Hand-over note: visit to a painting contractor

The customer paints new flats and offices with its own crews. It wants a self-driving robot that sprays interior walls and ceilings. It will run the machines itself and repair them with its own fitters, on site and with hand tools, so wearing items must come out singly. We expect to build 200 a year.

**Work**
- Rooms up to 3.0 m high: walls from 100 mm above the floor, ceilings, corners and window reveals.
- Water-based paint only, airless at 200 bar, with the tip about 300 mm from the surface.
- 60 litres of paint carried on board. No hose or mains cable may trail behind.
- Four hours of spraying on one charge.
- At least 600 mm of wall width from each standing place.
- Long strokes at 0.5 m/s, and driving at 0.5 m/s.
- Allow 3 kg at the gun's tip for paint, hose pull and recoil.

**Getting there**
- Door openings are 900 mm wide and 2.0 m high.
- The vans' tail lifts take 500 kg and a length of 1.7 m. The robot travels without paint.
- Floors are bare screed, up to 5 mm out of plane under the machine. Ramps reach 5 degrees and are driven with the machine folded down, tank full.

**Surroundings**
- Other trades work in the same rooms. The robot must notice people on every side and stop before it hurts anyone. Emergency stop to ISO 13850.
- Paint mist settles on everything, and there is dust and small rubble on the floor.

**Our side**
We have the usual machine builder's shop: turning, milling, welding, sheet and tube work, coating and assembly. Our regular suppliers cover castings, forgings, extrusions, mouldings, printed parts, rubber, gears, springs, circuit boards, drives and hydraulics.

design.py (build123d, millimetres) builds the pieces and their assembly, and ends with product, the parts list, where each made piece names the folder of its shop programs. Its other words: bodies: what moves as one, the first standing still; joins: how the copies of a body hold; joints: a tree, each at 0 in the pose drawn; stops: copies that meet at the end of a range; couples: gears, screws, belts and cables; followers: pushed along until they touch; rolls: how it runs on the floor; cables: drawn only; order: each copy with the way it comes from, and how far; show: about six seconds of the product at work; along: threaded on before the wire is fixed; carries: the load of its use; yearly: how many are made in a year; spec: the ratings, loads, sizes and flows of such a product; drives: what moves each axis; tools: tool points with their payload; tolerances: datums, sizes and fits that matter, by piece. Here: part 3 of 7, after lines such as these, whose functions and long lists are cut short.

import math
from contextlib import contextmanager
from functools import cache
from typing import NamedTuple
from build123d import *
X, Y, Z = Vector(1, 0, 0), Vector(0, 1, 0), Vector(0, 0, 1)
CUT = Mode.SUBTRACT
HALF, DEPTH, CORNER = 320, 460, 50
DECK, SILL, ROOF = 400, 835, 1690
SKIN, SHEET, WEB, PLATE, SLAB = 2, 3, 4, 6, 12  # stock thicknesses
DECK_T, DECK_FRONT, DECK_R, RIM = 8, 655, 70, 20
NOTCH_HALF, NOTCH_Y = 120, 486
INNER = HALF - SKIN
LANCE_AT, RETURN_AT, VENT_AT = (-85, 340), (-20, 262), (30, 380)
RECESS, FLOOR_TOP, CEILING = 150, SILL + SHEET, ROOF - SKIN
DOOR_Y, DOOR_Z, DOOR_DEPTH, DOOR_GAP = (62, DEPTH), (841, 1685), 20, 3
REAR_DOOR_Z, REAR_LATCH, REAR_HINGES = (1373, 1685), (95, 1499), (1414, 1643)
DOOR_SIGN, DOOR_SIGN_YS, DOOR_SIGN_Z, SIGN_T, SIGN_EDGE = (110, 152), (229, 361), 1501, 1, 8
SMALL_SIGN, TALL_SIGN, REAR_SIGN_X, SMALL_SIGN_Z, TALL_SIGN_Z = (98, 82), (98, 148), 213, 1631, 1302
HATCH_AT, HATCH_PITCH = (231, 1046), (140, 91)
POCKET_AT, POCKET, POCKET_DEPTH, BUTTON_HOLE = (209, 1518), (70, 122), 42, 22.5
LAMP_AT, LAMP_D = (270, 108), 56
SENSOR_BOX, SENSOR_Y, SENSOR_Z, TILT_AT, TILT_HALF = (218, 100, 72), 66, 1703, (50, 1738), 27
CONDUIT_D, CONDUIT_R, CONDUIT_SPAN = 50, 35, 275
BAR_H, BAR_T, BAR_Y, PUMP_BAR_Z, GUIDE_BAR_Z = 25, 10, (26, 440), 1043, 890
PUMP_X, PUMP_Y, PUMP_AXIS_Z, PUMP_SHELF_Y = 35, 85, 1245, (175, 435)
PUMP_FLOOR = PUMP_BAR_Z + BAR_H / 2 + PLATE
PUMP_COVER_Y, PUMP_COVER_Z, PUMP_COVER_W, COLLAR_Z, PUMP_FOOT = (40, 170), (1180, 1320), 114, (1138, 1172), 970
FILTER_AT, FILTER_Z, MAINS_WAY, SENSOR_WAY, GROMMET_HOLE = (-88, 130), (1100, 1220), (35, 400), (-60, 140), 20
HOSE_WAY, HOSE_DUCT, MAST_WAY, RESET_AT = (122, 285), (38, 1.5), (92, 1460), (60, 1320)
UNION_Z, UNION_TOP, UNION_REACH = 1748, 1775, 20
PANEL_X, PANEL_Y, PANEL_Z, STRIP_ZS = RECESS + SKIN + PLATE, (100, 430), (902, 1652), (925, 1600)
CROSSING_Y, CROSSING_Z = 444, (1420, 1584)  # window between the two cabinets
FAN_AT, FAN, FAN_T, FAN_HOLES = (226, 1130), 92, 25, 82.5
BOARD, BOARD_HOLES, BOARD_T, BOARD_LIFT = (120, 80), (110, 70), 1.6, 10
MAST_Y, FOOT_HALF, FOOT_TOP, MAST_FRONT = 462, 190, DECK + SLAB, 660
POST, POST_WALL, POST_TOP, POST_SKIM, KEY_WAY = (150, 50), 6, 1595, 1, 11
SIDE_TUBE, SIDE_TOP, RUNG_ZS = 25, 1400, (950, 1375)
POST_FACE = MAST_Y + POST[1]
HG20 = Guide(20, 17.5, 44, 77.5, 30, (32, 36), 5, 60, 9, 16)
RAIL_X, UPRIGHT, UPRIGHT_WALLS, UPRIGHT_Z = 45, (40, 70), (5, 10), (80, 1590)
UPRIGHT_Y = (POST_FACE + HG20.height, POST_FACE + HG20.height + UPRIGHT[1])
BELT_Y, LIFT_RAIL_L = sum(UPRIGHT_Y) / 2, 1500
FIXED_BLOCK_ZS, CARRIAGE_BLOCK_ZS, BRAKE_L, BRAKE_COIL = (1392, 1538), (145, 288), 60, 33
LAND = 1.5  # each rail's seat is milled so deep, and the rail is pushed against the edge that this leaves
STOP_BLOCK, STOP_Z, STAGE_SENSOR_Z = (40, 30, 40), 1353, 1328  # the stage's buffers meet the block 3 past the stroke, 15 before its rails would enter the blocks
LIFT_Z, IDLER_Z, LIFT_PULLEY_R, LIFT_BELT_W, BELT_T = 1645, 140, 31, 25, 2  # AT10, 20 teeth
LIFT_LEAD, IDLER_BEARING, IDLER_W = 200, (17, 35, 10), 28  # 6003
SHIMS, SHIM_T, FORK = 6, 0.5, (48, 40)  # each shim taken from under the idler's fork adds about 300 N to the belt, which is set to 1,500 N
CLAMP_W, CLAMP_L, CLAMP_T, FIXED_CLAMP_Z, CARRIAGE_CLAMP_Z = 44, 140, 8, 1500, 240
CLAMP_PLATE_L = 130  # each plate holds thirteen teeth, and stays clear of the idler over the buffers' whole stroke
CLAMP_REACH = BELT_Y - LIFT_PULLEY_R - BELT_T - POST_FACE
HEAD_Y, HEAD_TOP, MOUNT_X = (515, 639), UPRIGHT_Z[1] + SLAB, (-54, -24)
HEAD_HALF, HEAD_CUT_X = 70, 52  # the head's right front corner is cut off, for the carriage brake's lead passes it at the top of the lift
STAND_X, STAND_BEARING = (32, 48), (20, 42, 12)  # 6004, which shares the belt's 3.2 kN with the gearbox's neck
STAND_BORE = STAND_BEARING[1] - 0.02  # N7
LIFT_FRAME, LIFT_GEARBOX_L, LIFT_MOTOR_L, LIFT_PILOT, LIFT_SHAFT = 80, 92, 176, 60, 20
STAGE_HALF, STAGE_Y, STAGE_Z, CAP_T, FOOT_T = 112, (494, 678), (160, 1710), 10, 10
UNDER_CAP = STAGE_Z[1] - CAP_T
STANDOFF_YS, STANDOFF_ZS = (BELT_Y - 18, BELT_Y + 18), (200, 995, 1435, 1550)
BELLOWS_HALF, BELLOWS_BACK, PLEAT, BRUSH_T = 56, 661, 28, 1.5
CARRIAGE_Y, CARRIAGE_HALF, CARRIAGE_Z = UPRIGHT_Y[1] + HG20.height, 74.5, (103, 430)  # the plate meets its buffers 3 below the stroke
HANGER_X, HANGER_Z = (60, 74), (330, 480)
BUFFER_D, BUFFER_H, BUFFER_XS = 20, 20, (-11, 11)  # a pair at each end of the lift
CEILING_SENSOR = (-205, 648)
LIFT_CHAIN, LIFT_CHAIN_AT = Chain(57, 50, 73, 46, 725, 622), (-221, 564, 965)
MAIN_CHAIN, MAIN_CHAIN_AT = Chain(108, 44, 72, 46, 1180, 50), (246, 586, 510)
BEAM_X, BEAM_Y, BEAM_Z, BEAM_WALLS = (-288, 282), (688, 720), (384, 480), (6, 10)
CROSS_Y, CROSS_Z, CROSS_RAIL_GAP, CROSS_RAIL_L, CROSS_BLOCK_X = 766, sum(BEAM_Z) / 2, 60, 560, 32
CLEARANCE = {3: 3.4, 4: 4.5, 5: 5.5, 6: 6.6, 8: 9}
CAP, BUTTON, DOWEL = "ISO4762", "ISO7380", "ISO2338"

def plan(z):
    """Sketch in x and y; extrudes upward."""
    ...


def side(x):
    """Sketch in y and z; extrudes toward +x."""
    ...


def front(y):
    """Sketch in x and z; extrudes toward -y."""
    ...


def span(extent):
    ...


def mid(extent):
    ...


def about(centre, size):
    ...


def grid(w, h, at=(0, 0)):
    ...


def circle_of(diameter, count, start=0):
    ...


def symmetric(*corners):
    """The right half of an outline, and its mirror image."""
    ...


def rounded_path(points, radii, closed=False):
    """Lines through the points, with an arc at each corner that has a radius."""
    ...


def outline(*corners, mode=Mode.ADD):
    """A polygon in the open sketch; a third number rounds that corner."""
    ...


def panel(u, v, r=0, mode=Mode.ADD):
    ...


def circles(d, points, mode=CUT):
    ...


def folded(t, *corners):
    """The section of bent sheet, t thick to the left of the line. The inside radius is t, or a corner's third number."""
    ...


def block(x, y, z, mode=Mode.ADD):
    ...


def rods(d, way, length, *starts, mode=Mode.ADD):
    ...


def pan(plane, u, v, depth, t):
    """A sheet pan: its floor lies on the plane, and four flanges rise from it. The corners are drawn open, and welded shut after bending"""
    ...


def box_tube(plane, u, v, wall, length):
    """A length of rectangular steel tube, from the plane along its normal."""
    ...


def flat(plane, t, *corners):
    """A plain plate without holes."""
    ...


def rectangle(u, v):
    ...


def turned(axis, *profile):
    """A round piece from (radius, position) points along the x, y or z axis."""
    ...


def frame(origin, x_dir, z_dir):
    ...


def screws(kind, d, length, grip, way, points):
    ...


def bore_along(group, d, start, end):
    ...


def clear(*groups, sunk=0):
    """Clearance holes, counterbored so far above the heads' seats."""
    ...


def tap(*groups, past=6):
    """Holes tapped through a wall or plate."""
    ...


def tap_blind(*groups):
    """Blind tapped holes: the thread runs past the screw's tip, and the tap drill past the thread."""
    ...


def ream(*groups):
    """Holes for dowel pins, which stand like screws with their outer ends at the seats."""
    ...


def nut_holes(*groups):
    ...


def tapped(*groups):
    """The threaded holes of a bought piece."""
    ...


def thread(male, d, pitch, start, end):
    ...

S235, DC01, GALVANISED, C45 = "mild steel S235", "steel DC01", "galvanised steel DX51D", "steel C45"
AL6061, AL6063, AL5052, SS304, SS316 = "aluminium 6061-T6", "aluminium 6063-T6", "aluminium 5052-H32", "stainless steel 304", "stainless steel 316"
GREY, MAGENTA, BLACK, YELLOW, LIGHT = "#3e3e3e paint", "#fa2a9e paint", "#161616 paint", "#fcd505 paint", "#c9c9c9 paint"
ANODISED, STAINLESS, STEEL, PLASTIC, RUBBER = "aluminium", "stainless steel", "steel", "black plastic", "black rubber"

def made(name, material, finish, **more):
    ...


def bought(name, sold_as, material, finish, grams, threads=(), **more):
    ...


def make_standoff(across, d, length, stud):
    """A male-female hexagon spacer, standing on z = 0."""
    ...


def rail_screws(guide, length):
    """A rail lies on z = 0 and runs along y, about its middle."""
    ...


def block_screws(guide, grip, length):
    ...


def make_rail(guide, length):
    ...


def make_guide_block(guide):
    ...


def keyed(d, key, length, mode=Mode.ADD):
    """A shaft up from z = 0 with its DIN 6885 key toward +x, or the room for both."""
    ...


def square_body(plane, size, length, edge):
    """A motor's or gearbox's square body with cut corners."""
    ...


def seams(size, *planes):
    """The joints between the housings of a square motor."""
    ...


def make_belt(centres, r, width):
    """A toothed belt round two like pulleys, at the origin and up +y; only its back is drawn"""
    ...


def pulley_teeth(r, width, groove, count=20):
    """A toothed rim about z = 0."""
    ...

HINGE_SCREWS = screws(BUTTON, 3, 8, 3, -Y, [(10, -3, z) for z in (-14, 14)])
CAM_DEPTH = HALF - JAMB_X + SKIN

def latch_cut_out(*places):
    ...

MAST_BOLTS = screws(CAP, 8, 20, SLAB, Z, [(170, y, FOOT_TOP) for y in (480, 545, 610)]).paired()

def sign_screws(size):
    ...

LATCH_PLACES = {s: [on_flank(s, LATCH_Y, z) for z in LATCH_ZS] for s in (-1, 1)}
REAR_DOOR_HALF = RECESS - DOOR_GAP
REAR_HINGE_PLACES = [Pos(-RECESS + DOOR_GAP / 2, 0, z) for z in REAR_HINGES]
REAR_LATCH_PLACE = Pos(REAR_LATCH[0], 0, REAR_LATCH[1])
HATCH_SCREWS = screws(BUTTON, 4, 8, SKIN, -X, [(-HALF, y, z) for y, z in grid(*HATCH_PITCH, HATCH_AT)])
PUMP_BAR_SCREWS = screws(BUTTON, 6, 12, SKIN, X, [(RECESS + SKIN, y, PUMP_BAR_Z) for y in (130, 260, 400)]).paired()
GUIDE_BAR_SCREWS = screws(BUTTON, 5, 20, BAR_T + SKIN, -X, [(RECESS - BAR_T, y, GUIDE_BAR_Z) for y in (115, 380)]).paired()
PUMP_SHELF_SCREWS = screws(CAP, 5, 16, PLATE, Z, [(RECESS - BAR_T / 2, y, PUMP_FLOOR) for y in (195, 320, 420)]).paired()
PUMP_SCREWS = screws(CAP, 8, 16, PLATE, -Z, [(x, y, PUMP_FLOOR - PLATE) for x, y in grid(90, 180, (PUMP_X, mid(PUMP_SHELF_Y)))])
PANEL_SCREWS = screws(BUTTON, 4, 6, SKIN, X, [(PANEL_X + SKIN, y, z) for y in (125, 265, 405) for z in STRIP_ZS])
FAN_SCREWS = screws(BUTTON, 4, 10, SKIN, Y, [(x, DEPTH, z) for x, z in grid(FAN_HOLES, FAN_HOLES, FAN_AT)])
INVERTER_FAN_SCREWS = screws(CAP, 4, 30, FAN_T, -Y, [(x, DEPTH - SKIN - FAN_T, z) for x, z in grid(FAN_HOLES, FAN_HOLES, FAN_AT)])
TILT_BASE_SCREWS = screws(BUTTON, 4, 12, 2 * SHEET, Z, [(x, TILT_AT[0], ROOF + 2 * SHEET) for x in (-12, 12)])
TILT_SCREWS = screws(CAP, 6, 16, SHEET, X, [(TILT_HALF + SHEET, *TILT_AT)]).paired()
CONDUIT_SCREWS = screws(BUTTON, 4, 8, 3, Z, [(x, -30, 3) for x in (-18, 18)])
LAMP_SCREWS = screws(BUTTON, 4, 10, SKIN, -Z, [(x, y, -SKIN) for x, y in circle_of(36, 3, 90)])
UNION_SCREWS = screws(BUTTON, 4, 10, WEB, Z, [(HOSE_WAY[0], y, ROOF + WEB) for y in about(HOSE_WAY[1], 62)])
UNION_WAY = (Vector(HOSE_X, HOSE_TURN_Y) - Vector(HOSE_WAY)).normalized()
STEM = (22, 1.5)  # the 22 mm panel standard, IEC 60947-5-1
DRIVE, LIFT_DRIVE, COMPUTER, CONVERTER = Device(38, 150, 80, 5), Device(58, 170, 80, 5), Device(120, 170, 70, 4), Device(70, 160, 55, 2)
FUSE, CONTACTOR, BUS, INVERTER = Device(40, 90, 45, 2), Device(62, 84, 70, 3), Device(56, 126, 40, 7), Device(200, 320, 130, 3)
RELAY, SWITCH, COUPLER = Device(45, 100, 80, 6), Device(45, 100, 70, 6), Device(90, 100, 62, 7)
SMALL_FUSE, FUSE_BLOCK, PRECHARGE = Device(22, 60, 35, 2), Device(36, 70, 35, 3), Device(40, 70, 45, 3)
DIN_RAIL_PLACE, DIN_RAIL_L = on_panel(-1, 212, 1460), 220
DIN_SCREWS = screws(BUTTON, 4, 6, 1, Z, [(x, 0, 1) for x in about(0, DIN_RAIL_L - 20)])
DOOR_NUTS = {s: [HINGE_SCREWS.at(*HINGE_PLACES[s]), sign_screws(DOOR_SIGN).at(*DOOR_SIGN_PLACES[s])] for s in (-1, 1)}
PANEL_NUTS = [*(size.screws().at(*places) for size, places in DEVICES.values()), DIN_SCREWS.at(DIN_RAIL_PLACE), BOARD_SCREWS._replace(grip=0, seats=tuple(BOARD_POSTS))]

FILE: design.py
@made("Door stop", S235, "#8a8a8a paint")
def make_door_stop():
    return flat(front(CAM_DEPTH - 1), SKIN, *rectangle((RECESS - BAR_T, RECESS), (FLOOR_TOP, CEILING)))


@made("Pocket", DC01, MAGENTA)
def make_pocket():
    with BuildPart() as p:
        add(pan(plan(-SKIN), about(0, POCKET[0] + 2 * SKIN), about(0, POCKET[1] + 2 * SKIN), POCKET_DEPTH, SKIN))
        rods(BUTTON_HOLE, -Z, SKIN, (0, 0, 0), mode=CUT)
    return p.part


@made("Panel strip", S235, MAGENTA)
def make_panel_strip():
    with BuildPart() as p:
        add(flat(side(PANEL_X - PLATE), PLATE, *rectangle((PANEL_Y[0] + 10, PANEL_Y[1] - 10), about(STRIP_ZS[0], 20))))
        tap(PANEL_SCREWS)
    return p.part


def side_door(sign):
    with BuildPart() as p:
        add(pan(Plane((sign * HALF, 0, 0), Y * -sign, X * -sign), sorted(-sign * y for y in DOOR_Y), DOOR_Z, DOOR_DEPTH, SKIN))
        latch_cut_out(*LATCH_PLACES[sign])
        nut_holes(*DOOR_NUTS[sign])
        if sign < 0:
            with BuildSketch(side(-HALF)):
                panel(about(HATCH_AT[0], HATCH_PITCH[0] - 14), about(HATCH_AT[1], HATCH_PITCH[1] - 9), 5)
            extrude(amount=SKIN, mode=CUT)
            clear(HATCH_SCREWS)
    return p.part


@made("Left door", DC01, MAGENTA)
def make_left_door():
    return side_door(-1)


@made("Right door", DC01, MAGENTA)
def make_right_door():
    return side_door(1)


@made("Hatch", DC01, MAGENTA)
def make_hatch():
    with BuildPart() as p:
        with BuildSketch(side(-INNER)):
            panel(about(HATCH_AT[0], HATCH_PITCH[0] + 14), about(HATCH_AT[1], HATCH_PITCH[1] + 14), 4)
        extrude(amount=SKIN)
        nut_holes(HATCH_SCREWS)
    return p.part


@made("Rear door", DC01, MAGENTA)
def make_rear_door():
    with BuildPart() as p:
        add(pan(Plane((0, 0, 0), -X, Y), about(0, 2 * REAR_DOOR_HALF), REAR_DOOR_Z, DOOR_DEPTH + DOOR_GAP - 1, SKIN))
        latch_cut_out(REAR_LATCH_PLACE)
        nut_holes(HINGE_SCREWS.at(*REAR_HINGE_PLACES))
    return p.part


def sign_plate(size):
    with BuildPart() as p:
        with BuildSketch(front(0)):
            RectangleRounded(*size, 2)
        extrude(amount=SIGN_T)
        clear(sign_screws(size))
    return p.part


@made("Door sign", AL5052, YELLOW)
def make_door_sign():
    return sign_plate(DOOR_SIGN)


@made("Small sign", AL5052, YELLOW)
def make_small_sign():
    return sign_plate(SMALL_SIGN)


@made("Tall sign", AL5052, YELLOW)
def make_tall_sign():
    return sign_plate(TALL_SIGN)


# ---------------------------------------------------------------- roof and pockets
STOP, ISOLATOR, LAMP = "mushroom head 22 mm for an emergency stop, twist release", "rotary handle, 22 mm mounting", "LED dome lamp 24 V 2 W, green"
STEM_THREAD = thread(True, *STEM, (0, 0, -SKIN), (0, 0, -14))
STEM_NUT_THREAD = thread(False, *STEM, (0, 0, -SKIN), (0, 0, -15))


def switch_block(width, height):
    with BuildPart() as p:
        block(about(0, width), about(0, height), (-40, -SKIN))
        rods(STEM[0], -Z, 15, (0, 0, 0), mode=CUT)
    return p.part


@bought("Stop collar", STOP, "PA6", "#fcd505 plastic", 25, STEM_THREAD)
def make_stop_collar():
    return turned(Axis.Z, (0, -14), (11, -14), (11, 0), (29, 0), (29, 2), (15, 2), (15, 26), (21, 28), (21, 38), (0, 38))


@bought("Stop button", STOP, "PA6", "#e8281a plastic", 15)
def make_stop_button():
    return turned(Axis.Z, (0, 38), (17, 38), (17, 44, 3), (0, 46))


@bought("Stop contact block", "emergency stop switch block 22 mm, two NC contacts 24 V 3 A", "PA6", PLASTIC, 30, STEM_NUT_THREAD)
def make_stop_contact_block():
    return switch_block(30, 42)


FLANK_STOP = "shallow emergency stop 22 mm with nut, two NC contacts 24 V 3 A, twist release, 30 high and 20 deep behind its panel"


@bought("Flank stop ring", "yellow backing ring 58 x 2 for a 22 mm emergency stop", "PA6", "#fcd505 plastic", 5)
def make_flank_stop_ring():
    return turned(Axis.Z, *rectangle((STEM[0] / 2 + 0.1, 29), (0, SKIN)))


@bought("Flank stop button", FLANK_STOP, "PA6", "#e8281a plastic", 45, thread(True, *STEM, (0, 0, -SHEET), (0, 0, -14)))
def make_flank_stop_button():  # head, stem and contacts are drawn as one part, which clamps the ring
    end = -SHEET - 20
    return turned(Axis.Z, (0, end), (11, end), (11, SKIN), (15, SKIN), (15, 12), (20, 12), (20, 28, 4), (0, 30))


@bought("Flank stop nut", FLANK_STOP, "PA6", PLASTIC, 4, thread(False, *STEM, (0, 0, -SHEET - 5), (0, 0, -SHEET)))
def make_flank_stop_nut():
    return turned(Axis.Z, *rectangle((STEM[0] / 2, 15), (-SHEET - 5, -SHEET)))


@bought("Reset button", "flush push-button head 22 mm, blue", "PA6", "#1b5fc0 plastic", 15, STEM_THREAD)
def make_reset_button():
    return turned(Axis.Z, (0, -14), (11, -14), (11, 0), (14.5, 0), (14.5, 10), (11.5, 10), (11.5, 9), (0, 9))


@bought("Reset contact block", "push-button switch block 22 mm, one NO contact 24 V 3 A", "PA6", PLASTIC, 25, STEM_NUT_THREAD)
def make_reset_contact_block():
    return switch_block(30, 42)


@bought("Isolator knob", ISOLATOR, "PA6", "#e8281a plastic", 40, STEM_THREAD)
def make_isolator_knob():
    with BuildPart() as p:
        add(turned(Axis.Z, (0, -14), (11, -14), (11, 0), (24, 0), (24, 8), (0, 8)))
        block(about(0, 16), about(0, 46), (8, 42))
        fillet(p.edges().filter_by(Axis.Y).group_by(Axis.Z)[-1], 4)
    return p.part


@bought("Isolator body", "main isolator switch 48 V DC 125 A, 22 mm mounting", "PA6", PLASTIC, 260, STEM_NUT_THREAD)
def make_isolator_body():
    return switch_block(52, 60)


LAMP_JOINT = (LAMP_D / 2 - 3, 18), (LAMP_D / 2 - 3, 15), (LAMP_D / 2 - 2, 15), (LAMP_D / 2 - 2, 12), (0, 12)


@bought("Lamp base", LAMP, "PA6", "white plastic", 40, LAMP_SCREWS.threads())
def make_lamp_base():
    with BuildPart() as p:
        add(turned(Axis.Z, (0, -14), (6, -14), (6, 0), (LAMP_D / 2 + 1, 0), (LAMP_D / 2 + 1, 18), *LAMP_JOINT))
        tapped(LAMP_SCREWS)
    return p.part


@bought("Lamp dome", LAMP, "PC", "#19e019 plastic", 20)
def make_lamp_dome():
    return turned(Axis.Z, (0, 49), (LAMP_D / 2, 49, LAMP_D / 2 - 1), (LAMP_D / 2, 18), *LAMP_JOINT)


def grommet(wall):
    """For a 20 mm hole in a wall that lies on z = 0."""
    r, lip = GROMMET_HOLE / 2, GROMMET_HOLE / 2 + 1.5
    return turned(Axis.Z, (7, -2.5), (r, -2.5), (lip, 0), (r, 0), (r, wall), (lip + 1, wall), (lip + 1, wall + 2), (7, wall + 2))


@bought("Wall grommet", "grommet 14 x 20 for 2 mm sheet", "rubber EPDM", RUBBER, 2)
@bought("Roof grommet", "grommet 14 x 20 for 2 mm sheet", "rubber EPDM", RUBBER, 2)
def make_roof_grommet():
    return grommet(SKIN)


@bought("Shelf grommet", "grommet 14 x 20 for 3 mm sheet", "rubber EPDM", RUBBER, 2)
def make_shelf_grommet():
    return grommet(SHEET)


@bought("Edge guard", "clip-on edge guard for 2 mm sheet, 148 long", "PVC", PLASTIC, 6)
def make_edge_guard():
    edge = CROSSING_Y - 14
    with BuildPart() as p:
        with BuildSketch(plan(CROSSING_Z[0] + 1)):
            panel((RECESS - 1.5, RECESS + SKIN + 1.5), (edge - 7, edge + 2), 1)
            panel((RECESS, RECESS + SKIN), (edge - 7, edge), mode=CUT)
        extrude(amount=span(CROSSING_Z) - 2)
    return p.part


@bought("Earth stud", "weld stud M5 x 12 with nut, toothed washer and ring lug", "steel", "zinc steel", 5)
def make_earth_stud():  # the four parts are drawn as one
    return turned(Axis.Z, (0, 0), (5, 0), (5, 2.5), (4.2, 2.5), (4.2, 7), (2.5, 7), (2.5, 12), (0, 12))


@made("Tilt base", S235, MAGENTA)
def make_tilt_base():
    with BuildPart() as p:
        with BuildSketch(plan(ROOF)):
            panel(about(0, 124), about(TILT_AT[0], 44), 4)
        extrude(amount=SHEET)
        clear(TILT_BASE_SCREWS)
    return p.part

@made("Tilt fork", S235, MAGENTA)
def make_tilt_fork():
    half, foot, top = TILT_HALF + SHEET, ROOF + SHEET, TILT_AT[1] + 10
    with BuildPart() as p:
        with BuildSketch(front(TILT_AT[0] + 13)):
            folded(SHEET, (-half, top), (-half, foot), (half, foot), (half, top))
        extrude(amount=26)
        fillet(p.edges().filter_by(Axis.X).group_by(Axis.Z)[-1], 9)
        clear(TILT_BASE_SCREWS, TILT_SCREWS)
    return p.part


@bought("Radio box", "wireless link with panel antenna, 24 V 6 W", "PBT-GF30", "#c4c4c4 plastic", 700, TILT_SCREWS.threads())
def make_radio_box():
    (length, depth, height), y = SENSOR_BOX, SENSOR_Y + SENSOR_BOX[1] / 2
    with BuildPart() as p:
        for z, inset in ((0, 3), (4, 0), (0.7 * height, 0), (height, 6)):
            with BuildSketch(plan(SENSOR_Z + z)), Locations((0, y)):
                RectangleRounded(length - 2 * inset, depth - 2 * inset, 8)
        loft(ruled=True)
        with BuildSketch(side(-TILT_HALF)):
            panel((TILT_AT[0] - 9, SENSOR_Y + 9), about(TILT_AT[1], 18), 8)
        extrude(amount=2 * TILT_HALF)
        tapped(TILT_SCREWS)
    return p.part


@bought("Hose union", "elbow hose union 1/4 NPSM on a flanged pedestal, 35 MPa", "stainless steel 316", STAINLESS, 330)
def make_hose_union():  # it caps the duct; the pump's hose and the mast's hose meet here, so that each is changed by itself
    cap, neck = HOSE_DUCT[0] / 2 + 0.5, UNION_Z - 14
    with BuildPart() as p:
        with BuildSketch(plan(ROOF)), Locations(HOSE_WAY):
            RectangleRounded(48, 76, 10)
            Circle(cap, mode=CUT)
        extrude(amount=UNION_SCREWS.grip)
        with Locations(HOSE_WAY):
            add(turned(Axis.Z, (0, ROOF - 6), (6.5, ROOF - 6), (6.5, ROOF + 6), (cap, ROOF + 6), (cap, ROOF), (cap + 3, ROOF), (cap + 3, ROOF + 10), (8, ROOF + 10), (8, neck),
                       (11, neck), (11, UNION_Z + 14), (6, UNION_Z + 14), (6, UNION_TOP - 8), (9, UNION_TOP - 8), (9, UNION_TOP), (0, UNION_TOP)))
        rods(18, UNION_WAY, UNION_REACH, (*HOSE_WAY, UNION_Z))
        rods(5, UNION_WAY, UNION_REACH, (*HOSE_WAY, UNION_Z), mode=CUT)
        rods(6, Z, UNION_Z - ROOF + 10, (*HOSE_WAY, ROOF - 6), mode=CUT)
        clear(UNION_SCREWS)
    return p.part


def roof_conduit(*ends):
    """Up from the roof and forward, through the given (y, z) points."""
    top = CONDUIT_R + 1
    path = rounded_path([Vector(0, y, z) for y, z in ((0, 0), (0, top), *ends)], [CONDUIT_R] * 4)
    with BuildPart() as p:
        with BuildSketch():
            Circle(CONDUIT_D / 2)
            Circle(CONDUIT_D / 2 - 2, mode=CUT)
        sweep(path=path)
        with BuildSketch():
            panel(about(0, 56), (-38, 28), 6)
            Circle(CONDUIT_D / 2 - 1, mode=CUT)
        extrude(amount=CONDUIT_SCREWS.grip)
        for y in (60, 130, 145, 215):
            with BuildSketch(front(y)), Locations((0, top)):
                Circle(CONDUIT_D / 2 + 1.5)
                Circle(CONDUIT_D / 2 - 1, mode=CUT)
            extrude(amount=7)
        clear(CONDUIT_SCREWS)
    return p.part


@bought("Left roof conduit", "corrugated conduit 50 mm with flanged elbow", "PA6", PLASTIC, 180)
def make_left_roof_conduit():
    return roof_conduit((CONDUIT_SPAN, CONDUIT_R + 1), (CONDUIT_SPAN, 0.5))


@bought("Right roof conduit", "corrugated conduit 50 mm with flanged elbow", "PA6", PLASTIC, 160)
def make_right_roof_conduit():
    return roof_conduit((CONDUIT_SPAN - CONDUIT_R, CONDUIT_R + 1))


# ---------------------------------------------------------------- pump
PUMP = "airless piston pump 230 V 1100 W, 22 MPa, 2 L/min, with soft start, manifold filter, pressure transducer and prime valve"
PUMP_INLET = (PUMP_X, PUMP_Y + 30, PUMP_FOOT + 18)
PUMP_PLUG = (*MAINS_WAY, PUMP_AXIS_Z + 75)
MANIFOLD_Z = FILTER_Z[0] + 14


def bar(z):
    return flat(side(RECESS - BAR_T), BAR_T, *rectangle(BAR_Y, about(z, BAR_H)))


@made("Pump bar", S235, BLACK)
def make_pump_bar():
    with BuildPart() as p:
        add(bar(PUMP_BAR_Z))
        tap(PUMP_BAR_SCREWS)
        tap_blind(PUMP_SHELF_SCREWS)
    return p.part


@made("Left pump bar", S235, BLACK)
def make_left_pump_bar():
    return mirror(make_pump_bar(), Plane.YZ)


@made("Guide bar", S235, BLACK)
def make_guide_bar():
    with BuildPart() as p:
        add(bar(GUIDE_BAR_Z))
        clear(GUIDE_BAR_SCREWS)
    return p.part


@made("Pump shelf", S235, BLACK)
def make_pump_shelf():
    with BuildPart() as p:
        with BuildSketch(plan(PUMP_FLOOR - PLATE)):
            panel(about(0, 2 * RECESS - 1), PUMP_SHELF_Y, 3)
            panel(about(LANCE_AT[0], 96), about(mid(PUMP_SHELF_Y), 200), 15, CUT)
        extrude(amount=PLATE)
        clear(PUMP_SHELF_SCREWS, PUMP_SCREWS)
    return p.part


@bought("Pump", PUMP, "aluminium", BLACK, 17000, PUMP_SCREWS.threads())
def make_pump():
    nose, foot = PUMP_COVER_Y[1], PUMP_FOOT
    with BuildPart() as p:
        rods(128, Y, 250, (PUMP_X, nose, PUMP_AXIS_Z))
        block(about(PUMP_X, 132), (nose, nose + 22), (PUMP_AXIS_Z - 120, PUMP_AXIS_Z + 25))
        block(about(PUMP_X, 50), about(PUMP_PLUG[1], 36), (PUMP_AXIS_Z, PUMP_PLUG[2]))
        block(about(PUMP_X, 116), about(mid(PUMP_SHELF_Y), 210), (PUMP_FLOOR, PUMP_FLOOR + 14))
        for y in (nose + 45, nose + 190):
            block(about(PUMP_X, 70), about(y, 12), (PUMP_FLOOR, PUMP_AXIS_Z))
        with Locations((PUMP_X, PUMP_Y, 0)):
            add(turned(Axis.Z, (0, foot), (9, foot), (20, foot + 40), (22, foot + 42), (22, foot + 72), (15, foot + 76), (15, 1118), (20, 1120), (20, COLLAR_Z[0]), (14, COLLAR_Z[0]),
                       (14, PUMP_COVER_Z[0]), (0, PUMP_COVER_Z[0])))
        rods(16, Y, PUMP_INLET[1] - PUMP_Y, (PUMP_X, PUMP_Y, PUMP_INLET[2]))
        rods(20, Y, nose + 45 - PUMP_Y, (PUMP_X, PUMP_Y, MANIFOLD_Z))
        rods(18, -X, PUMP_X - FILTER_AT[0], (PUMP_X, PUMP_Y, MANIFOLD_Z))  # filter and prime valve stand on the open side, in a hand's reach
        rods(22, Y, FILTER_AT[1] - PUMP_Y + 40, (FILTER_AT[0], PUMP_Y - 15, MANIFOLD_Z))
        rods(36, -Y, 20, (FILTER_AT[0], PUMP_Y - 15, MANIFOLD_Z))
        rods(40, Z, span(FILTER_Z), (*FILTER_AT, FILTER_Z[0]))
        tapped(PUMP_SCREWS)
    return p.part


@bought("Pump gear cover", PUMP, "aluminium", "#0d7fae paint", 2500)
def make_pump_gear_cover():
    y, z = PUMP_COVER_Y, PUMP_COVER_Z
    with BuildPart() as p:
        with BuildSketch(side(PUMP_X - PUMP_COVER_W / 2)):
            outline((y[0], z[0]), (y[1], z[0]), (y[1], z[1]), (y[0] + 14, z[1] - 6, 32), (y[0], z[0] + 50, 300))
        extrude(amount=PUMP_COVER_W)
        fillet([e for e in p.edges() if e.center().Z > z[0] + 1 and e.center().Y < y[1] - 1 and abs(e.center().X - PUMP_X) > 1], 12)
        chamfer(p.edges().group_by(Axis.Z)[0].filter_by(lambda e: e.center().Y < y[1] - 1), 3)
        with BuildSketch(side(PUMP_X - PUMP_COVER_W / 2 - 3)):  # a rib on each side, before the joint with the drive's housing
            panel((y[1] - 30, y[1] - 22), (z[0] + 14, z[1] - 20), 3)
        extrude(amount=PUMP_COVER_W + 6)
    return p.part


@bought("Pump packing nut", PUMP, "stainless steel 304", STAINLESS, 250)
def make_pump_packing_nut():
    with BuildPart() as p:
        with BuildSketch(plan(COLLAR_Z[0])), Locations((PUMP_X, PUMP_Y)):
            Circle(26)
            Circle(14, mode=CUT)
        extrude(amount=span(COLLAR_Z))
        with BuildSketch(plan(COLLAR_Z[0] + 9)), Locations((PUMP_X, PUMP_Y)), PolarLocations(26, 14):
            Rectangle(10, 5)
        extrude(amount=span(COLLAR_Z) - 16, mode=CUT)
        with BuildSketch(front(PUMP_Y + 2)), Locations(*((PUMP_X + x, COLLAR_Z[0] + 14) for x in (-33, 33))):
            Circle(11)
            Circle(7, mode=CUT)
        extrude(amount=4)
        rods(10, Z, PUMP_COVER_Z[0] - COLLAR_Z[1] - 1, (PUMP_X, PUMP_Y - 20, COLLAR_Z[1]))  # the cup for the packing's oil
    return p.part


# ---------------------------------------------------------------- electrics
def device(size, ears=True):
    with BuildPart() as p:
        with BuildSketch():
            RectangleRounded(size.width, size.height, 3)
        extrude(amount=size.depth)
        for k in range(size.sockets):
            block(about(0, 0.6 * size.width), about(size.socket(k).Y, 0.6 * size.height / size.sockets), (size.depth, size.socket(k).Z))
        if ears:
            block(about(0, size.width - 8), about(0, size.height + 26), (0, size.screws().grip))
            clear(size.screws())
        else:
            block(about(0, size.width), about(0, 35), (0, 7.5), CUT)  # seat for the EN 60715 rail
    return p.part


def equipment_panel(sign):
    with BuildPart() as p:
        with BuildSketch(side(min(sign * PANEL_X, sign * (PANEL_X + SKIN)))):
            panel(PANEL_Y, PANEL_Z, 5)
        extrude(amount=SKIN)
        clear(PANEL_SCREWS.paired())
        nut_holes(*PANEL_NUTS)
    return p.part


@made("Left panel", GALVANISED, "zinc steel")
def make_left_panel():
    return equipment_panel(-1)


@made("Right panel", GALVANISED, "zinc steel")
def make_right_panel():
    return equipment_panel(1)


@bought("Main fuse", "fuse 100 A 80 V DC in its holder", "PA6", "#30343a plastic", 180)
def make_main_fuse():
    return device(FUSE)


@bought("Contactor", "DC contactor 48 V 150 A with mirror contact, coil 24 V", "PA6", "#d8d8d0 plastic", 450)
def make_contactor():
    return device(CONTACTOR)


@bought("Converter fuse", "fuse 15 A 80 V DC in its holder", "PA6", "#30343a plastic", 40)
def make_converter_fuse():
    return device(SMALL_FUSE)


@bought("Logic fuse block", "two-pole distribution block 24 V with two fuses of 6 A", "PA6", "#30343a plastic", 60)
def make_logic_fuse_block():
    return device(FUSE_BLOCK)


@bought("Precharge unit", "precharge unit 48 V: relay with 24 V coil, resistor 22 ohm 50 W and voltage monitor", "aluminium", "#8a7a3a paint", 220)
def make_precharge_unit():
    return device(PRECHARGE)


@bought("Bus terminal", "two-pole distribution block 125 A with branch fuses", "PA6", "#9aa0a6 plastic", 300)
def make_bus_terminal():
    return device(BUS)


@bought("Converter", "DC-DC converter 48 V to 24 V 350 W", "aluminium", ANODISED, 950)
def make_converter():
    return device(CONVERTER)


@bought("Wheel servo drive", "EtherCAT servo drive 48 V 12 A, 36 A peak, with 24 V logic supply, safe torque off, safely limited speed and brake output", "aluminium", "#24303c paint", 600)
@bought("Head servo drive", "EtherCAT servo drive 48 V 8 A, 24 A peak, with 24 V logic supply, safe torque off and brake output", "aluminium", "#24303c paint", 550)
def make_servo_drive():
    return device(DRIVE)


@bought("Lift servo drive", "EtherCAT servo drive 48 V 25 A, 75 A peak, with 24 V logic supply, safe torque off and brake output", "aluminium", "#24303c paint", 1000)
def make_lift_servo_drive():
    return device(LIFT_DRIVE)


@bought("Computer", "fanless industrial computer 24 V 40 W with motion controller and inclinometer", "aluminium", "#50565c paint", 1900)
def make_computer():
    return device(COMPUTER)


@bought("Inverter", "sine inverter 48 V to 230 V 3000 W, 6000 W for 3 s, with 16 A breaker, residual-current trip and remote enable", "aluminium", "#2f6fa8 paint", 6500)
def make_inverter():
    return device(INVERTER)


@bought("Safety relay", "configurable safety relay 24 V 5 W: six two-channel inputs, reset, feedback, instant and delayed outputs, with rail clip", "PA6", "#f2c200 plastic", 320)
def make_safety_relay():
    return device(RELAY, ears=False)


@bought("Network switch", "eight-port Ethernet switch 24 V 10 W with power over Ethernet and rail clip", "aluminium", "#5a6570 paint", 340)
def make_network_switch():
    return device(SWITCH, ears=False)


@bought("Input coupler", "EtherCAT coupler 24 V with digital, analogue and weighing terminals and rail clip", "PC", "#c8ccd0 plastic", 380)
def make_input_coupler():
    return device(COUPLER, ears=False)


@bought("DIN rail", "top-hat rail EN 60715 35 x 7.5, 220 long", "steel", "zinc steel", 75)
def make_din_rail():
    with BuildPart() as p:
        with BuildSketch(side(-DIN_RAIL_L / 2)):
            outline(*symmetric((13.5, 0), (13.5, 6.5), (17.5, 6.5), (17.5, 7.5), (12.5, 7.5), (12.5, 1)))
        extrude(amount=DIN_RAIL_L)
        clear(DIN_SCREWS)
    return p.part


def fan_frame():
    with BuildPart() as p:
        with BuildSketch(front(DEPTH - SKIN)), Locations(FAN_AT):
            RectangleRounded(FAN, FAN, 4)
            Circle(FAN / 2 - 3, mode=CUT)
            Circle(17)
            with PolarLocations(FAN / 3, 7):
                Rectangle(FAN / 3 - 2, 5)
        extrude(amount=FAN_T)
    return p.part


@bought("Filter fan", "filter fan 92 mm 24 V 3 W", "PBT-GF30", PLASTIC, 120, FAN_SCREWS.threads())
def make_filter_fan():
    with BuildPart() as p:
        add(fan_frame())
        tapped(FAN_SCREWS)
    return p.part


@bought("Inverter fan", "filter fan 92 mm 24 V 3 W, with through holes", "PBT-GF30", PLASTIC, 120)
def make_inverter_fan():  # the mast stands before its wall, so it is screwed from inside, and comes out by the rear door
    with BuildPart() as p:
        add(fan_frame())
        clear(INVERTER_FAN_SCREWS)
    return p.part


@made("Output board", "FR4", "green")
def make_output_board():
    with BuildPart() as p:
        with BuildSketch():
            Rectangle(*BOARD)
            circles(3.2, grid(*BOARD_HOLES))
        extrude(amount=BOARD_T)
    return p.part


@bought("Board spacer", "male-female spacer M3 x 10", "brass", "brass", 2, thread(True, 3, 0.5, (0, 0, 0), (0, 0, -4)) + thread(False, 3, 0.5, (0, 0, BOARD_LIFT), (0, 0, 2)))
def make_board_spacer():
    return make_standoff(5.5, 3, BOARD_LIFT, 4)


# ================================================================ fixed mast, stage and carriage
REAR_RAILS = [frame((x, UPRIGHT_Y[0], mid(UPRIGHT_Z)), X, -Y) for x in (-RAIL_X, RAIL_X)]
FRONT_RAILS = [frame((x, UPRIGHT_Y[1], mid(UPRIGHT_Z)), -X, Y) for x in (-RAIL_X, RAIL_X)]
FIXED_BLOCKS = [rail * Pos(0, z - mid(UPRIGHT_Z), 0) for rail in REAR_RAILS for z in FIXED_BLOCK_ZS]
CARRIAGE_BLOCKS = [rail * Pos(0, z - mid(UPRIGHT_Z), 0) for rail in FRONT_RAILS for z in CARRIAGE_BLOCK_ZS]
FIXED_BRAKE = REAR_RAILS[1] * Pos(0, mid(FIXED_BLOCK_ZS) - mid(UPRIGHT_Z), 0)
CARRIAGE_BRAKE = FRONT_RAILS[1] * Pos(0, mid(CARRIAGE_BLOCK_ZS) - mid(UPRIGHT_Z), 0) * Rot(0, 0, 180)
LIFT_RAIL_SCREWS = rail_screws(HG20, LIFT_RAIL_L)
FIXED_BLOCK_SCREWS = block_screws(HG20, POST_WALL - POST_SKIM, 10).at(*FIXED_BLOCKS, FIXED_BRAKE)
CARRIAGE_BLOCK_SCREWS = block_screws(HG20, SLAB - 1, 16).at(*CARRIAGE_BLOCKS, CARRIAGE_BRAKE)
FIXED_CLAMP = frame((0, POST_FACE + CLAMP_REACH, FIXED_CLAMP_Z), X, -Y)
CARRIAGE_CLAMP = frame((0, CARRIAGE_Y - CLAMP_REACH, CARRIAGE_CLAMP_Z), -X, Y)


def spacer_screws(wall, length):
    """In a clamp's frame the belt's back lies on z = 0, the spacer above it and the toothed plate below."""
    return screws(CAP, 5, length, wall, Z, [(x, y, CLAMP_REACH + wall) for x, y in grid(16, 56)])


CLAMP_SCREWS = screws(CAP, 5, 25, CLAMP_T + BELT_T, -Z, [(x, y, -CLAMP_T - BELT_T) for x in about(0, 34) for y in (-55, 0, 55)])
FIXED_SPACER_SCREWS, CARRIAGE_SPACER_SCREWS = spacer_screws(POST_WALL - POST_SKIM, 16), spacer_screws(SLAB, 20)
STOP_SCREWS = screws(CAP, 6, 20, POST_WALL - POST_SKIM, -Y, [(x, POST_FACE + POST_SKIM - POST_WALL, STOP_Z + 28) for x in (-10, 10)])
STAGE_SENSOR_SCREWS = screws(CAP, 3, 10, 5, Y, [(x, POST_FACE + 5, STAGE_SENSOR_Z) for x in (-14, 14)])
POST_FIXINGS, POST_SEAT_Z = (FIXED_BLOCK_SCREWS, FIXED_SPACER_SCREWS.at(FIXED_CLAMP), STOP_SCREWS), STAGE_SENSOR_Z - 18
POST_JOINT_Z, HOLD_DOWN_D, HOLD_DOWNS = POST_SEAT_Z - 100, 7, grid(100, 60, (0, POST_SEAT_Z - 50))
UPRIGHT_ENDS = grid(22, UPRIGHT[1] - UPRIGHT_WALLS[1], (RAIL_X, BELT_Y))
STAGE_FOOT_SCREWS = screws(CAP, 6, 25, FOOT_T, -Z, [(x, y, UPRIGHT_Z[0] - FOOT_T) for x, y in UPRIGHT_ENDS]).paired()
STAGE_HEAD_SCREWS = screws(CAP, 6, 20, 5.5, Z, [(x, y, UPRIGHT_Z[1] + 5.5) for x, y in UPRIGHT_ENDS]).paired()
FOOT_DOWELS = screws(DOWEL, 5, 20, FOOT_T, -Z, [(RAIL_X, y, UPRIGHT_Z[0] - FOOT_T) for y in about(BELT_Y, UPRIGHT[1] - UPRIGHT_WALLS[1])]).paired()
HEAD_DOWELS = screws(DOWEL, 5, 20, 10, Z, [(RAIL_X, y, UPRIGHT_Z[1] + 10) for y in about(BELT_Y, UPRIGHT[1] - UPRIGHT_WALLS[1])]).paired()
FORK_SCREWS = screws(CAP, 8, 25, FOOT_T + SHIMS * SHIM_T, -Z, [(0, BELT_Y + y, UPRIGHT_Z[0] - FOOT_T) for y in (-11, 11)])
MOUNT_SCREWS = screws(CAP, 8, 25, 14, Z, [(MOUNT_X[0] + 10, y, HEAD_TOP + 14) for y in about(BELT_Y, 108)])
STAND_SCREWS = screws(CAP, 8, 25, 14, Z, [(mid(STAND_X), y, HEAD_TOP + 14) for y in about(BELT_Y, 108)])
STAND_SEAT = frame((STAND_X[1], BELT_Y, LIFT_Z), Z, -X)
LIFT_DRIVE_PLACE = frame((MOUNT_X[0], BELT_Y, LIFT_Z), Z, X)
LIFT_GEARBOX_SCREWS = screws(CAP, 6, 40, span(MOUNT_X), Z, [(x, y, span(MOUNT_X)) for x, y in circle_of(70, 4, 45)])
LIFT_PULLEY_PLACE, IDLER_PLACE = frame((0, BELT_Y, LIFT_Z), Z, X), frame((0, BELT_Y, IDLER_Z), Z, X)
LIFT_SET_SCREW = frame((LIFT_SHAFT / 2 + 0.4 * 6 + 8, 0, 22), Y, X)
STANDOFF_L = STAGE_HALF - SKIN - RAIL_X - UPRIGHT[0] / 2
STANDOFFS = [frame((s * (RAIL_X + UPRIGHT[0] / 2), y, z), Y, X * s) for s in (1, -1) for y in STANDOFF_YS for z in STANDOFF_ZS]
STAGE_COVER_SCREWS = screws(BUTTON, 5, 12, SKIN, X, [(STAGE_HALF, y, z) for y in STANDOFF_YS for z in STANDOFF_ZS[:-1]])
STAGE_TOP_SCREWS = screws(BUTTON, 5, 12, SKIN, X, [(STAGE_HALF, y, STANDOFF_ZS[-1]) for y in STANDOFF_YS])
CHAIN_ARM_SCREWS = screws(BUTTON, 5, 12, WEB + SKIN, -X, [(-STAGE_HALF - WEB, y, STANDOFF_ZS[-1]) for y in STANDOFF_YS])
CAP_EDGE_SCREWS = screws(BUTTON, 4, 10, SKIN, X, [(STAGE_HALF, y, UNDER_CAP + CAP_T / 2) for y in (510, 620)]).paired()
CAP_SCREWS = screws(BUTTON, 5, 20, CAP_T, Z, [(mid(MOUNT_X), y, STAGE_Z[1]) for y in about(BELT_Y, 60)])
STAGE_BACK_SCREWS = screws(BUTTON, 4, 10, SKIN, -Y, [(x, STAGE_Y[0] - SKIN, UNDER_CAP + CAP_T / 2) for x in (-70, 0, 70)])
BELLOWS_Y = mid((BELLOWS_BACK, STAGE_Y[1]))
BELLOWS_TOP_SCREWS = screws(BUTTON, 5, 20, CAP_T, Z, [(x, BELLOWS_Y, STAGE_Z[1]) for x in (-35, 35)])
BELLOWS_FOOT_SCREWS = screws(BUTTON, 5, 20, FOOT_T, -Z, [(x, BELLOWS_Y, UPRIGHT_Z[0] - FOOT_T) for x in (-35, 35)])
LUG_SCREWS = screws(BUTTON, 4, 12, PLATE, Z, [(x, CEILING_SENSOR[1], STAGE_Z[1] + PLATE) for x in (-103, -88)])
CEILING_SENSOR_SCREWS = screws(BUTTON, 3, 12, PLATE, Z, [(CEILING_SENSOR[0] + x, CEILING_SENSOR[1], STAGE_Z[1] + PLATE) for x in (-11, 11)])
CARRIAGE_BUFFERS = [Pos(x, CARRIAGE_Y + SLAB / 2, UPRIGHT_Z[0]) for x in BUFFER_XS]
TOP_BUFFER = frame((0, CARRIAGE_Y - 14, UPRIGHT_Z[1]), X, -Z)
FEELERS = [Pos(88, y, STAGE_Z[1]) for y in (505, 600)]
STAGE_BUFFERS = [Pos(x, POST_FACE + 21, UPRIGHT_Z[0]) for x in BUFFER_XS]
HANGER_SCREWS = screws(CAP, 6, 20, 5.5, -Y, [(mid(HANGER_X), CARRIAGE_Y + SLAB - 5.5, z) for z in (342, 381, 418)]).paired()
BEAM_SCREWS = screws(CAP, 6, 20, BEAM_WALLS[0], Y, [(mid(HANGER_X), BEAM_Y[0] + BEAM_WALLS[0], CROSS_Z + z) for z in (-30, 0, 30)]).paired()
LIFT_CHAIN_SIDE, LIFT_CHAIN_FACE = LIFT_CHAIN_AT[0] + LIFT_CHAIN.width / 2, LIFT_CHAIN_AT[1] + LIFT_CHAIN.radius + LIFT_CHAIN.thick / 2
LIFT_CHAIN_SCREWS = screws(BUTTON, 4, 8, 4, -X, [(LIFT_CHAIN_SIDE - 4, LIFT_CHAIN_FACE + 9, z) for z in about(STANDOFF_ZS[-1], 20)])
MAIN_CHAIN_SCREWS = screws(BUTTON, 4, 12, WEB, Y, [(MAIN_CHAIN_AT[0] + x, BEAM_Y[0], MAIN_CHAIN_AT[2] + 25) for x in (-22, 22)])
LIFT_PLUG = (LIFT_CHAIN_AT[0] - 10, LIFT_CHAIN_AT[1] + LIFT_CHAIN.radius, LIFT_Z - 15)
LIFT_GUIDE = "profile rail HGR20 x 1500 with two HGH20CA blocks"
LIFT_SERVO = "servo gearmotor 48 V 750 W, planetary 25:1, 55 N m at its output, with long shaft, bearing neck for 2.5 kN, absolute encoder and brake 55 N m"  # 2.39 N m x 25 x 0.92; the brake slips before the belt's teeth do
SIDE_X = (NOTCH_HALF, NOTCH_HALF + SIDE_TUBE)
RUNG_Y = (MAST_Y + SIDE_TUBE, MAST_FRONT - 2 * SIDE_TUBE)


@made("Mast foot", S235, GREY)
def make_mast_foot():
    tongue = POST[0] / 2 + 6
    with BuildPart() as p:
        with BuildSketch(plan(DECK)):
            outline(*symmetric((FOOT_HALF, MAST_Y, 6), (FOOT_HALF, DECK_FRONT - 5, 6), (SIDE_X[1] + 8, MAST_FRONT, 4), (NOTCH_HALF, MAST_FRONT), (NOTCH_HALF, NOTCH_Y + 1, 6), (tongue + 8, NOTCH_Y + 1, 6), (tongue, POST_FACE + 6, 4)))
            circles(16, [(0, MAST_Y + POST[1] / 2)])  # drain
        extrude(amount=SLAB)
        clear(MAST_BOLTS)
    return p.part


def post_tube(low, high):
    return box_tube(plan(low), about(0, POST[0]), (MAST_Y + POST_SKIM, POST_FACE + POST_SKIM), POST_WALL, high - low)


@made("Mast post", S235, GREY)
def make_mast_post():
    return post_tube(FOOT_TOP, POST_JOINT_Z)


@made("Mast head", S235, GREY)
def make_mast_head():  # a length of its own; its seat and holes are cut once the mast is welded, square to the foot
    with BuildPart() as p:
        add(post_tube(POST_JOINT_Z, POST_TOP))
        block(about(0, POST[0]), (POST_FACE, POST_FACE + POST_SKIM), (POST_SEAT_Z, POST_TOP), CUT)  # milled flat for the guide blocks
        rods(HOLD_DOWN_D, Y, POST[1] + POST_SKIM, *((x, MAST_Y, z) for x, z in HOLD_DOWNS), mode=CUT)  # for the screws that hold it on the mill
        for group in POST_FIXINGS:
            clear(group)
            bore_along(group, KEY_WAY, -POST[1], 2 * POST_WALL - POST[1] + 1)
        tap(STAGE_SENSOR_SCREWS)
    return p.part


@made("Stage stop", AL6061, ANODISED)
def make_stage_stop():
    with BuildPart() as p:
        block(about(0, STOP_BLOCK[0]), (POST_FACE, POST_FACE + STOP_BLOCK[1]), (STOP_Z, STOP_Z + STOP_BLOCK[2]))
        tap_blind(STOP_SCREWS)
    return p.part


@bought("Stage sensor", "flat inductive limit switch 24 V, 4 mm range on any metal", "PBT-GF30", "#e07818 plastic", 20)
def make_stage_sensor():  # it sees the stage's foot at the top of the stroke
    with BuildPart() as p:
        block(about(0, 40), (POST_FACE, POST_FACE + 9), about(STAGE_SENSOR_Z, 16))
        clear(STAGE_SENSOR_SCREWS, sunk=4)
    return p.part


@made("Mast rear upright", S235, GREY)
def make_mast_rear_upright():
    with BuildPart() as p:
        add(box_tube(plan(FOOT_TOP), SIDE_X, (MAST_Y, RUNG_Y[0]), SKIN, SIDE_TOP - FOOT_TOP))
        rods(CLEARANCE[5], X, SIDE_TUBE, *((SIDE_X[0], MAST_Y + SIDE_TUBE / 2, z) for z in (880, 1100, 1320)), mode=CUT)
    return p.part


@made("Mast front upright", S235, GREY)
def make_mast_front_upright():
    return box_tube(plan(FOOT_TOP), SIDE_X, (RUNG_Y[1], MAST_FRONT), SKIN, SIDE_TOP - FOOT_TOP)


@made("Mast rung", S235, GREY)
def make_mast_rung():
    return box_tube(front(RUNG_Y[1]), SIDE_X, (RUNG_ZS[0], RUNG_ZS[0] + SIDE_TUBE), SKIN, span(RUNG_Y))


def mast_panel(low, high):
    return flat(side(SIDE_X[0] + 1.5 * SKIN), SKIN, *rectangle(RUNG_Y, (low, high)))


@made("Lower mast panel", DC01, GREY)
def make_lower_mast_panel():
    return mast_panel(FOOT_TOP, RUNG_ZS[0])


@made("Upper mast panel", DC01, GREY)
def make_upper_mast_panel():
    with BuildPart() as p:
        add(mast_panel(RUNG_ZS[0] + SIDE_TUBE, RUNG_ZS[1]))
        rods(12, X, SIDE_TUBE, *((SIDE_X[0], y, STANDOFF_ZS[1]) for y in STANDOFF_YS), mode=CUT)  # for the key to the stage cover's screws
    return p.part


@made("Mast tie", S235, GREY)
def make_mast_tie():
    return box_tube(side(POST[0] / 2), (MAST_Y, RUNG_Y[0]), (RUNG_ZS[0], RUNG_ZS[0] + SIDE_TUBE), SKIN, SIDE_X[0] - POST[0] / 2)


@bought("Lift rail", LIFT_GUIDE, "steel", STEEL, 3300)
def make_lift_rail():
    return make_rail(HG20, LIFT_RAIL_L)


@bought("Lift block", LIFT_GUIDE, "steel", STEEL, 300, block_screws(HG20, 0, 6).threads())
def make_lift_block():
    return make_guide_block(HG20)


@bought("Rail brake", "spring-applied rail brake for an HGR20 rail, 1.5 kN, released by 24 V 8 W", "steel", "#30343a paint", 780, block_screws(HG20, 0, 6).threads())
def make_rail_brake():  # one holds the stage and one the carriage, also if the belt breaks; drawn released
    with BuildPart() as p:
        add(make_guide_block(HG20._replace(block_l=BRAKE_L)))
        block((HG20.block_w / 2, HG20.block_w / 2 + BRAKE_COIL), about(0, BRAKE_L), (-6, HG20.height - 1))
        fillet(p.edges().filter_by(Axis.Y).group_by(Axis.X)[-1], 4)
    return p.part


def hollow_profile(u, v, walls):
    panel(u, v, 0.5)
    panel((u[0] + walls[0], u[1] - walls[0]), (v[0] + walls[1], v[1] - walls[1]), 2, CUT)


def upright_blank():
    with BuildPart() as p:
        with BuildSketch(plan(UPRIGHT_Z[0])):
            hollow_profile(about(RAIL_X, UPRIGHT[0]), about(BELT_Y, UPRIGHT[1] + 2 * LAND), (UPRIGHT_WALLS[0], UPRIGHT_WALLS[1] + LAND))
        extrude(amount=span(UPRIGHT_Z))
    return p.part


@made("Stage upright", AL6063, ANODISED)
def make_stage_upright():
    with BuildPart() as p:
        add(upright_blank())
        for y, out in zip(UPRIGHT_Y, (-LAND, LAND)):
            block((0, RAIL_X + HG20.rail_w / 2), (y, y + out), UPRIGHT_Z, CUT)
        tap(LIFT_RAIL_SCREWS.at(REAR_RAILS[1], FRONT_RAILS[1]))
        tap_blind(STAGE_FOOT_SCREWS, STAGE_HEAD_SCREWS)
        ream(FOOT_DOWELS, HEAD_DOWELS)
        rods(STAGE_COVER_SCREWS.d, -X, UPRIGHT_WALLS[0], *(post.position for post in STANDOFFS), mode=CUT)
    return p.part


@made("Stage foot", AL6061, ANODISED)
def make_stage_foot():
    with BuildPart() as p:
        with BuildSketch(plan(UPRIGHT_Z[0] - FOOT_T)):
            outline(*symmetric((70, POST_FACE + 11, 6), (70, CARRIAGE_Y + 14, 6), (BELLOWS_HALF, STAGE_Y[1], 6)))
            circles(6, [(place.position.X, place.position.Y) for place in (*CARRIAGE_BUFFERS, *STAGE_BUFFERS)])
        extrude(amount=FOOT_T)
        clear(STAGE_FOOT_SCREWS, FORK_SCREWS, BELLOWS_FOOT_SCREWS)
        ream(FOOT_DOWELS)
    return p.part

@made("Stage head", AL6061, ANODISED)
def make_stage_head():
    with BuildPart() as p:
        with BuildSketch(plan(UPRIGHT_Z[1])):
            outline((-HEAD_HALF, HEAD_Y[0], 6), (HEAD_HALF, HEAD_Y[0], 6), (HEAD_HALF, UPRIGHT_Y[1], 6), (HEAD_CUT_X, HEAD_Y[1], 6), (-HEAD_HALF, HEAD_Y[1], 6))
            panel(about(0, LIFT_BELT_W + 11), about(BELT_Y, 2 * LIFT_PULLEY_R + 14), 6, CUT)
            circles(6, [(0, TOP_BUFFER.position.Y)])
        extrude(amount=SLAB)
        clear(STAGE_HEAD_SCREWS, sunk=SLAB)
        tap(MOUNT_SCREWS, STAND_SCREWS)
        ream(HEAD_DOWELS)
    return p.part


@made("Lift motor mount", AL6061, ANODISED)
def make_lift_motor_mount():
    ear, body, rise = (HEAD_Y[0], HEAD_Y[1]), about(BELT_Y, LIFT_FRAME + 2), HEAD_TOP + MOUNT_SCREWS.grip
    with BuildPart() as p:
        with BuildSketch(side(MOUNT_X[0])):
            outline((ear[0], HEAD_TOP), (ear[1], HEAD_TOP), (ear[1], rise), (body[1], rise, 6.5), (body[1], UNDER_CAP), (body[0], UNDER_CAP), (body[0], rise, 6.5), (ear[0], rise))
            circles(LIFT_PILOT, [(BELT_Y, LIFT_Z)])
        extrude(amount=span(MOUNT_X))
        clear(MOUNT_SCREWS, LIFT_GEARBOX_SCREWS.at(LIFT_DRIVE_PLACE))
        tap_blind(CAP_SCREWS)
    return p.part


@made("Pulley stand", AL6061, ANODISED)
def make_pulley_stand():
    body, rise, top = about(BELT_Y, STAND_BEARING[1] + 22), HEAD_TOP + STAND_SCREWS.grip, LIFT_Z + STAND_BEARING[1] / 2 + 11
    with BuildPart() as p:
        with BuildSketch(side(STAND_X[0])):
            outline((HEAD_Y[0], HEAD_TOP), (HEAD_Y[1], HEAD_TOP), (HEAD_Y[1], rise), (body[1], rise, 8), (body[1], top, 20), (body[0], top, 20), (body[0], rise, 8), (HEAD_Y[0], rise))
        extrude(amount=span(STAND_X))
        bearing_seat(STAND_SEAT, (STAND_BEARING[0], STAND_BORE, STAND_BEARING[2]), span(STAND_X))
        clear(STAND_SCREWS)
    return p.part


@bought("Lift gearbox", LIFT_SERVO, "steel", "#dcdcdc paint", 2600, LIFT_GEARBOX_SCREWS.threads())
def make_lift_gearbox():
    with BuildPart() as p:
        add(square_body(plan(-LIFT_GEARBOX_L), LIFT_FRAME, LIFT_GEARBOX_L, 4))
        rods(LIFT_PILOT - 0.04, Z, span(MOUNT_X) - 2, (0, 0, 0))
        rods(LIFT_SHAFT, Z, LIFT_GEARBOX_L + span(MOUNT_X), (0, 0, -LIFT_GEARBOX_L), mode=CUT)
        tapped(LIFT_GEARBOX_SCREWS)
    return p.part


@bought("Lift motor", LIFT_SERVO, "aluminium", BLACK, 3400)
def make_lift_motor():
    tail = -LIFT_GEARBOX_L - LIFT_MOTOR_L
    plug = (LIFT_DRIVE_PLACE.inverse() * Pos(LIFT_PLUG)).position
    with BuildPart() as p:
        add(square_body(plan(tail + 8), LIFT_FRAME, LIFT_MOTOR_L - 8, 9))
        rods(16, Z, LIFT_MOTOR_L - 22, *((x, y, tail + 8) for x, y in grid(LIFT_FRAME - 7, LIFT_FRAME - 7)), mode=CUT)  # flutes that lead to the flange's screws
        seams(LIFT_FRAME, plan(tail + 52), plan(tail + 90))  # between encoder, brake and stator
        add(square_body(plan(tail), LIFT_FRAME - 2, 8, 12))
        block(about(0, 36), (-LIFT_FRAME / 2 - 4, 0), (tail, tail + 30))  # the encoder's cover
        add(square_body(plan(-LIFT_GEARBOX_L - 14), LIFT_FRAME, 14, 4))
        with BuildSketch(side(0)):  # the terminal lid, and its four screws
            panel(about(0, 40), (tail + 10, tail + 50), 5)
        extrude(amount=LIFT_FRAME / 2 + 5)
        rods(5, X, 1.5, *((LIFT_FRAME / 2 + 5, y, z) for y, z in grid(30, 30, (0, tail + 30))))
        block((plug.X, plug.X + 30), (plug.Y - 10, 0), about(plug.Z, 24))
    return p.part


@bought("Lift drive output", LIFT_SERVO, "steel", STEEL, 400)
def make_lift_drive_output():
    with BuildPart() as p:
        rods(LIFT_SHAFT, Z, LIFT_GEARBOX_L + STAND_X[1] - MOUNT_X[0], (0, 0, -LIFT_GEARBOX_L))
        with Locations((0, 0, -IDLER_W / 2 - MOUNT_X[0])):
            keyed(LIFT_SHAFT, 6, 42)
    return p.part


@bought("Lift pulley", "toothed pulley AT10, 20 teeth, 25 wide, bore 20 with keyway", "steel", STEEL, 620, thread(False, 6, 1, (20, 0, 22), (LIFT_SHAFT / 2 + 2.4, 0, 22)))
def make_lift_pulley():
    with BuildPart() as p:
        add(pulley_teeth(LIFT_PULLEY_R, IDLER_W, 5))
        rods(2 * LIFT_PULLEY_R + 6, Z, 2, (0, 0, -IDLER_W / 2 - 2), (0, 0, IDLER_W / 2))
        rods(42, Z, 12, (0, 0, IDLER_W / 2 + 2))
        with Locations((0, 0, -IDLER_W)):
            keyed(LIFT_SHAFT, 6, 2 * IDLER_W, CUT)
        rods(6, X, 25, (0, 0, LIFT_SET_SCREW.position.Z), mode=CUT)
    return p.part


@bought("Lift idler", "toothed idler AT10, 20 teeth, 25 wide, bored for two 6003 bearings", "aluminium", ANODISED, 150)
def make_lift_idler():
    with BuildPart() as p:
        add(pulley_teeth(LIFT_PULLEY_R, IDLER_W, 5))
        rods(IDLER_BEARING[1] - 4, Z, IDLER_W, (0, 0, -IDLER_W / 2), mode=CUT)
        rods(IDLER_BEARING[1], Z, IDLER_BEARING[2], (0, 0, -IDLER_W / 2), (0, 0, IDLER_W / 2 - IDLER_BEARING[2]), mode=CUT)
    return p.part


@made("Idler fork", AL6061, ANODISED)
def make_idler_fork():
    gap, outer, foot = IDLER_W / 2 + 1, FORK[0] / 2, UPRIGHT_Z[0] + SHIMS * SHIM_T
    with BuildPart() as p:
        with BuildSketch(front(BELT_Y + FORK[1] / 2)):
            outline(*symmetric((outer, foot), (outer, IDLER_Z + 18), (gap, IDLER_Z + 18), (gap, foot + 18, 7)))
        extrude(amount=FORK[1])
        rods(IDLER_BEARING[0], X, 2 * outer, (-outer, BELT_Y, IDLER_Z), mode=CUT)
        tap(FORK_SCREWS)
    return p.part


@made("Tension shim", SS304, STAINLESS)
def make_tension_shim():  # it comes out with the front screw removed, while the rear one keeps the fork
    rear = FORK_SCREWS.seats[0].position.Y - BELT_Y
    with BuildPart() as p:
        with BuildSketch(plan(UPRIGHT_Z[0])), Locations((0, BELT_Y)):
            RectangleRounded(*FORK, 2)
            circles(CLEARANCE[FORK_SCREWS.d], [(0, -rear)])
            with Locations((0, rear - FORK[1] / 2)):
                SlotCenterToCenter(FORK[1], CLEARANCE[FORK_SCREWS.d], rotation=90, mode=CUT)
        extrude(amount=SHIM_T)
    return p.part


@made("Idler axle", C45, "blackened steel")
def make_idler_axle():
    r, half = IDLER_BEARING[0] / 2 - 0.01, RAIL_X - UPRIGHT[0] / 2 - 0.3
    return turned(Axis.Z, (0, -half), (r - 0.8, -half), (r, 0.8 - half), (r, half - 0.8), (r - 0.8, half), (0, half))


@bought("Idler shim", "shim ring DIN 988 17 x 22 x 1", "steel", STEEL, 1)
def make_idler_shim():
    return turned(Axis.Z, *rectangle((IDLER_BEARING[0] / 2, 11), (0, 1)))


@bought("Lift belt", "endless toothed belt AT10 x 25, wound steel cord, 3210 long", "TPU", "#e4e0d0 plastic", 480)
def make_lift_belt():
    return make_belt(LIFT_Z - IDLER_Z, LIFT_PULLEY_R, LIFT_BELT_W)


@made("Belt spacer", AL6061, ANODISED)
def make_belt_spacer():  # it backs the belt over the clamp's whole length, and is screwed to it on the bench
    with BuildPart() as p:
        with BuildSketch():
            RectangleRounded(CLAMP_W, CLAMP_L, 3)
        extrude(amount=CLAMP_REACH)
        tap_blind(CLAMP_SCREWS, FIXED_SPACER_SCREWS)
    return p.part


@bought("Belt clamp plate", "toothed clamp plate AT10 x 25, 130 long", "steel", STEEL, 330)
def make_belt_clamp_plate():
    with BuildPart() as p:
        block(about(0, CLAMP_W), about(0, CLAMP_PLATE_L), (-BELT_T - CLAMP_T, -BELT_T))
        clear(CLAMP_SCREWS)
    return p.part


LIFT_BUFFER, BUFFER_STUD = "polyurethane buffer 20 x 20 with M6 stud, 4 J", thread(True, 6, 1, (0, 0, 0), (0, 0, -8))
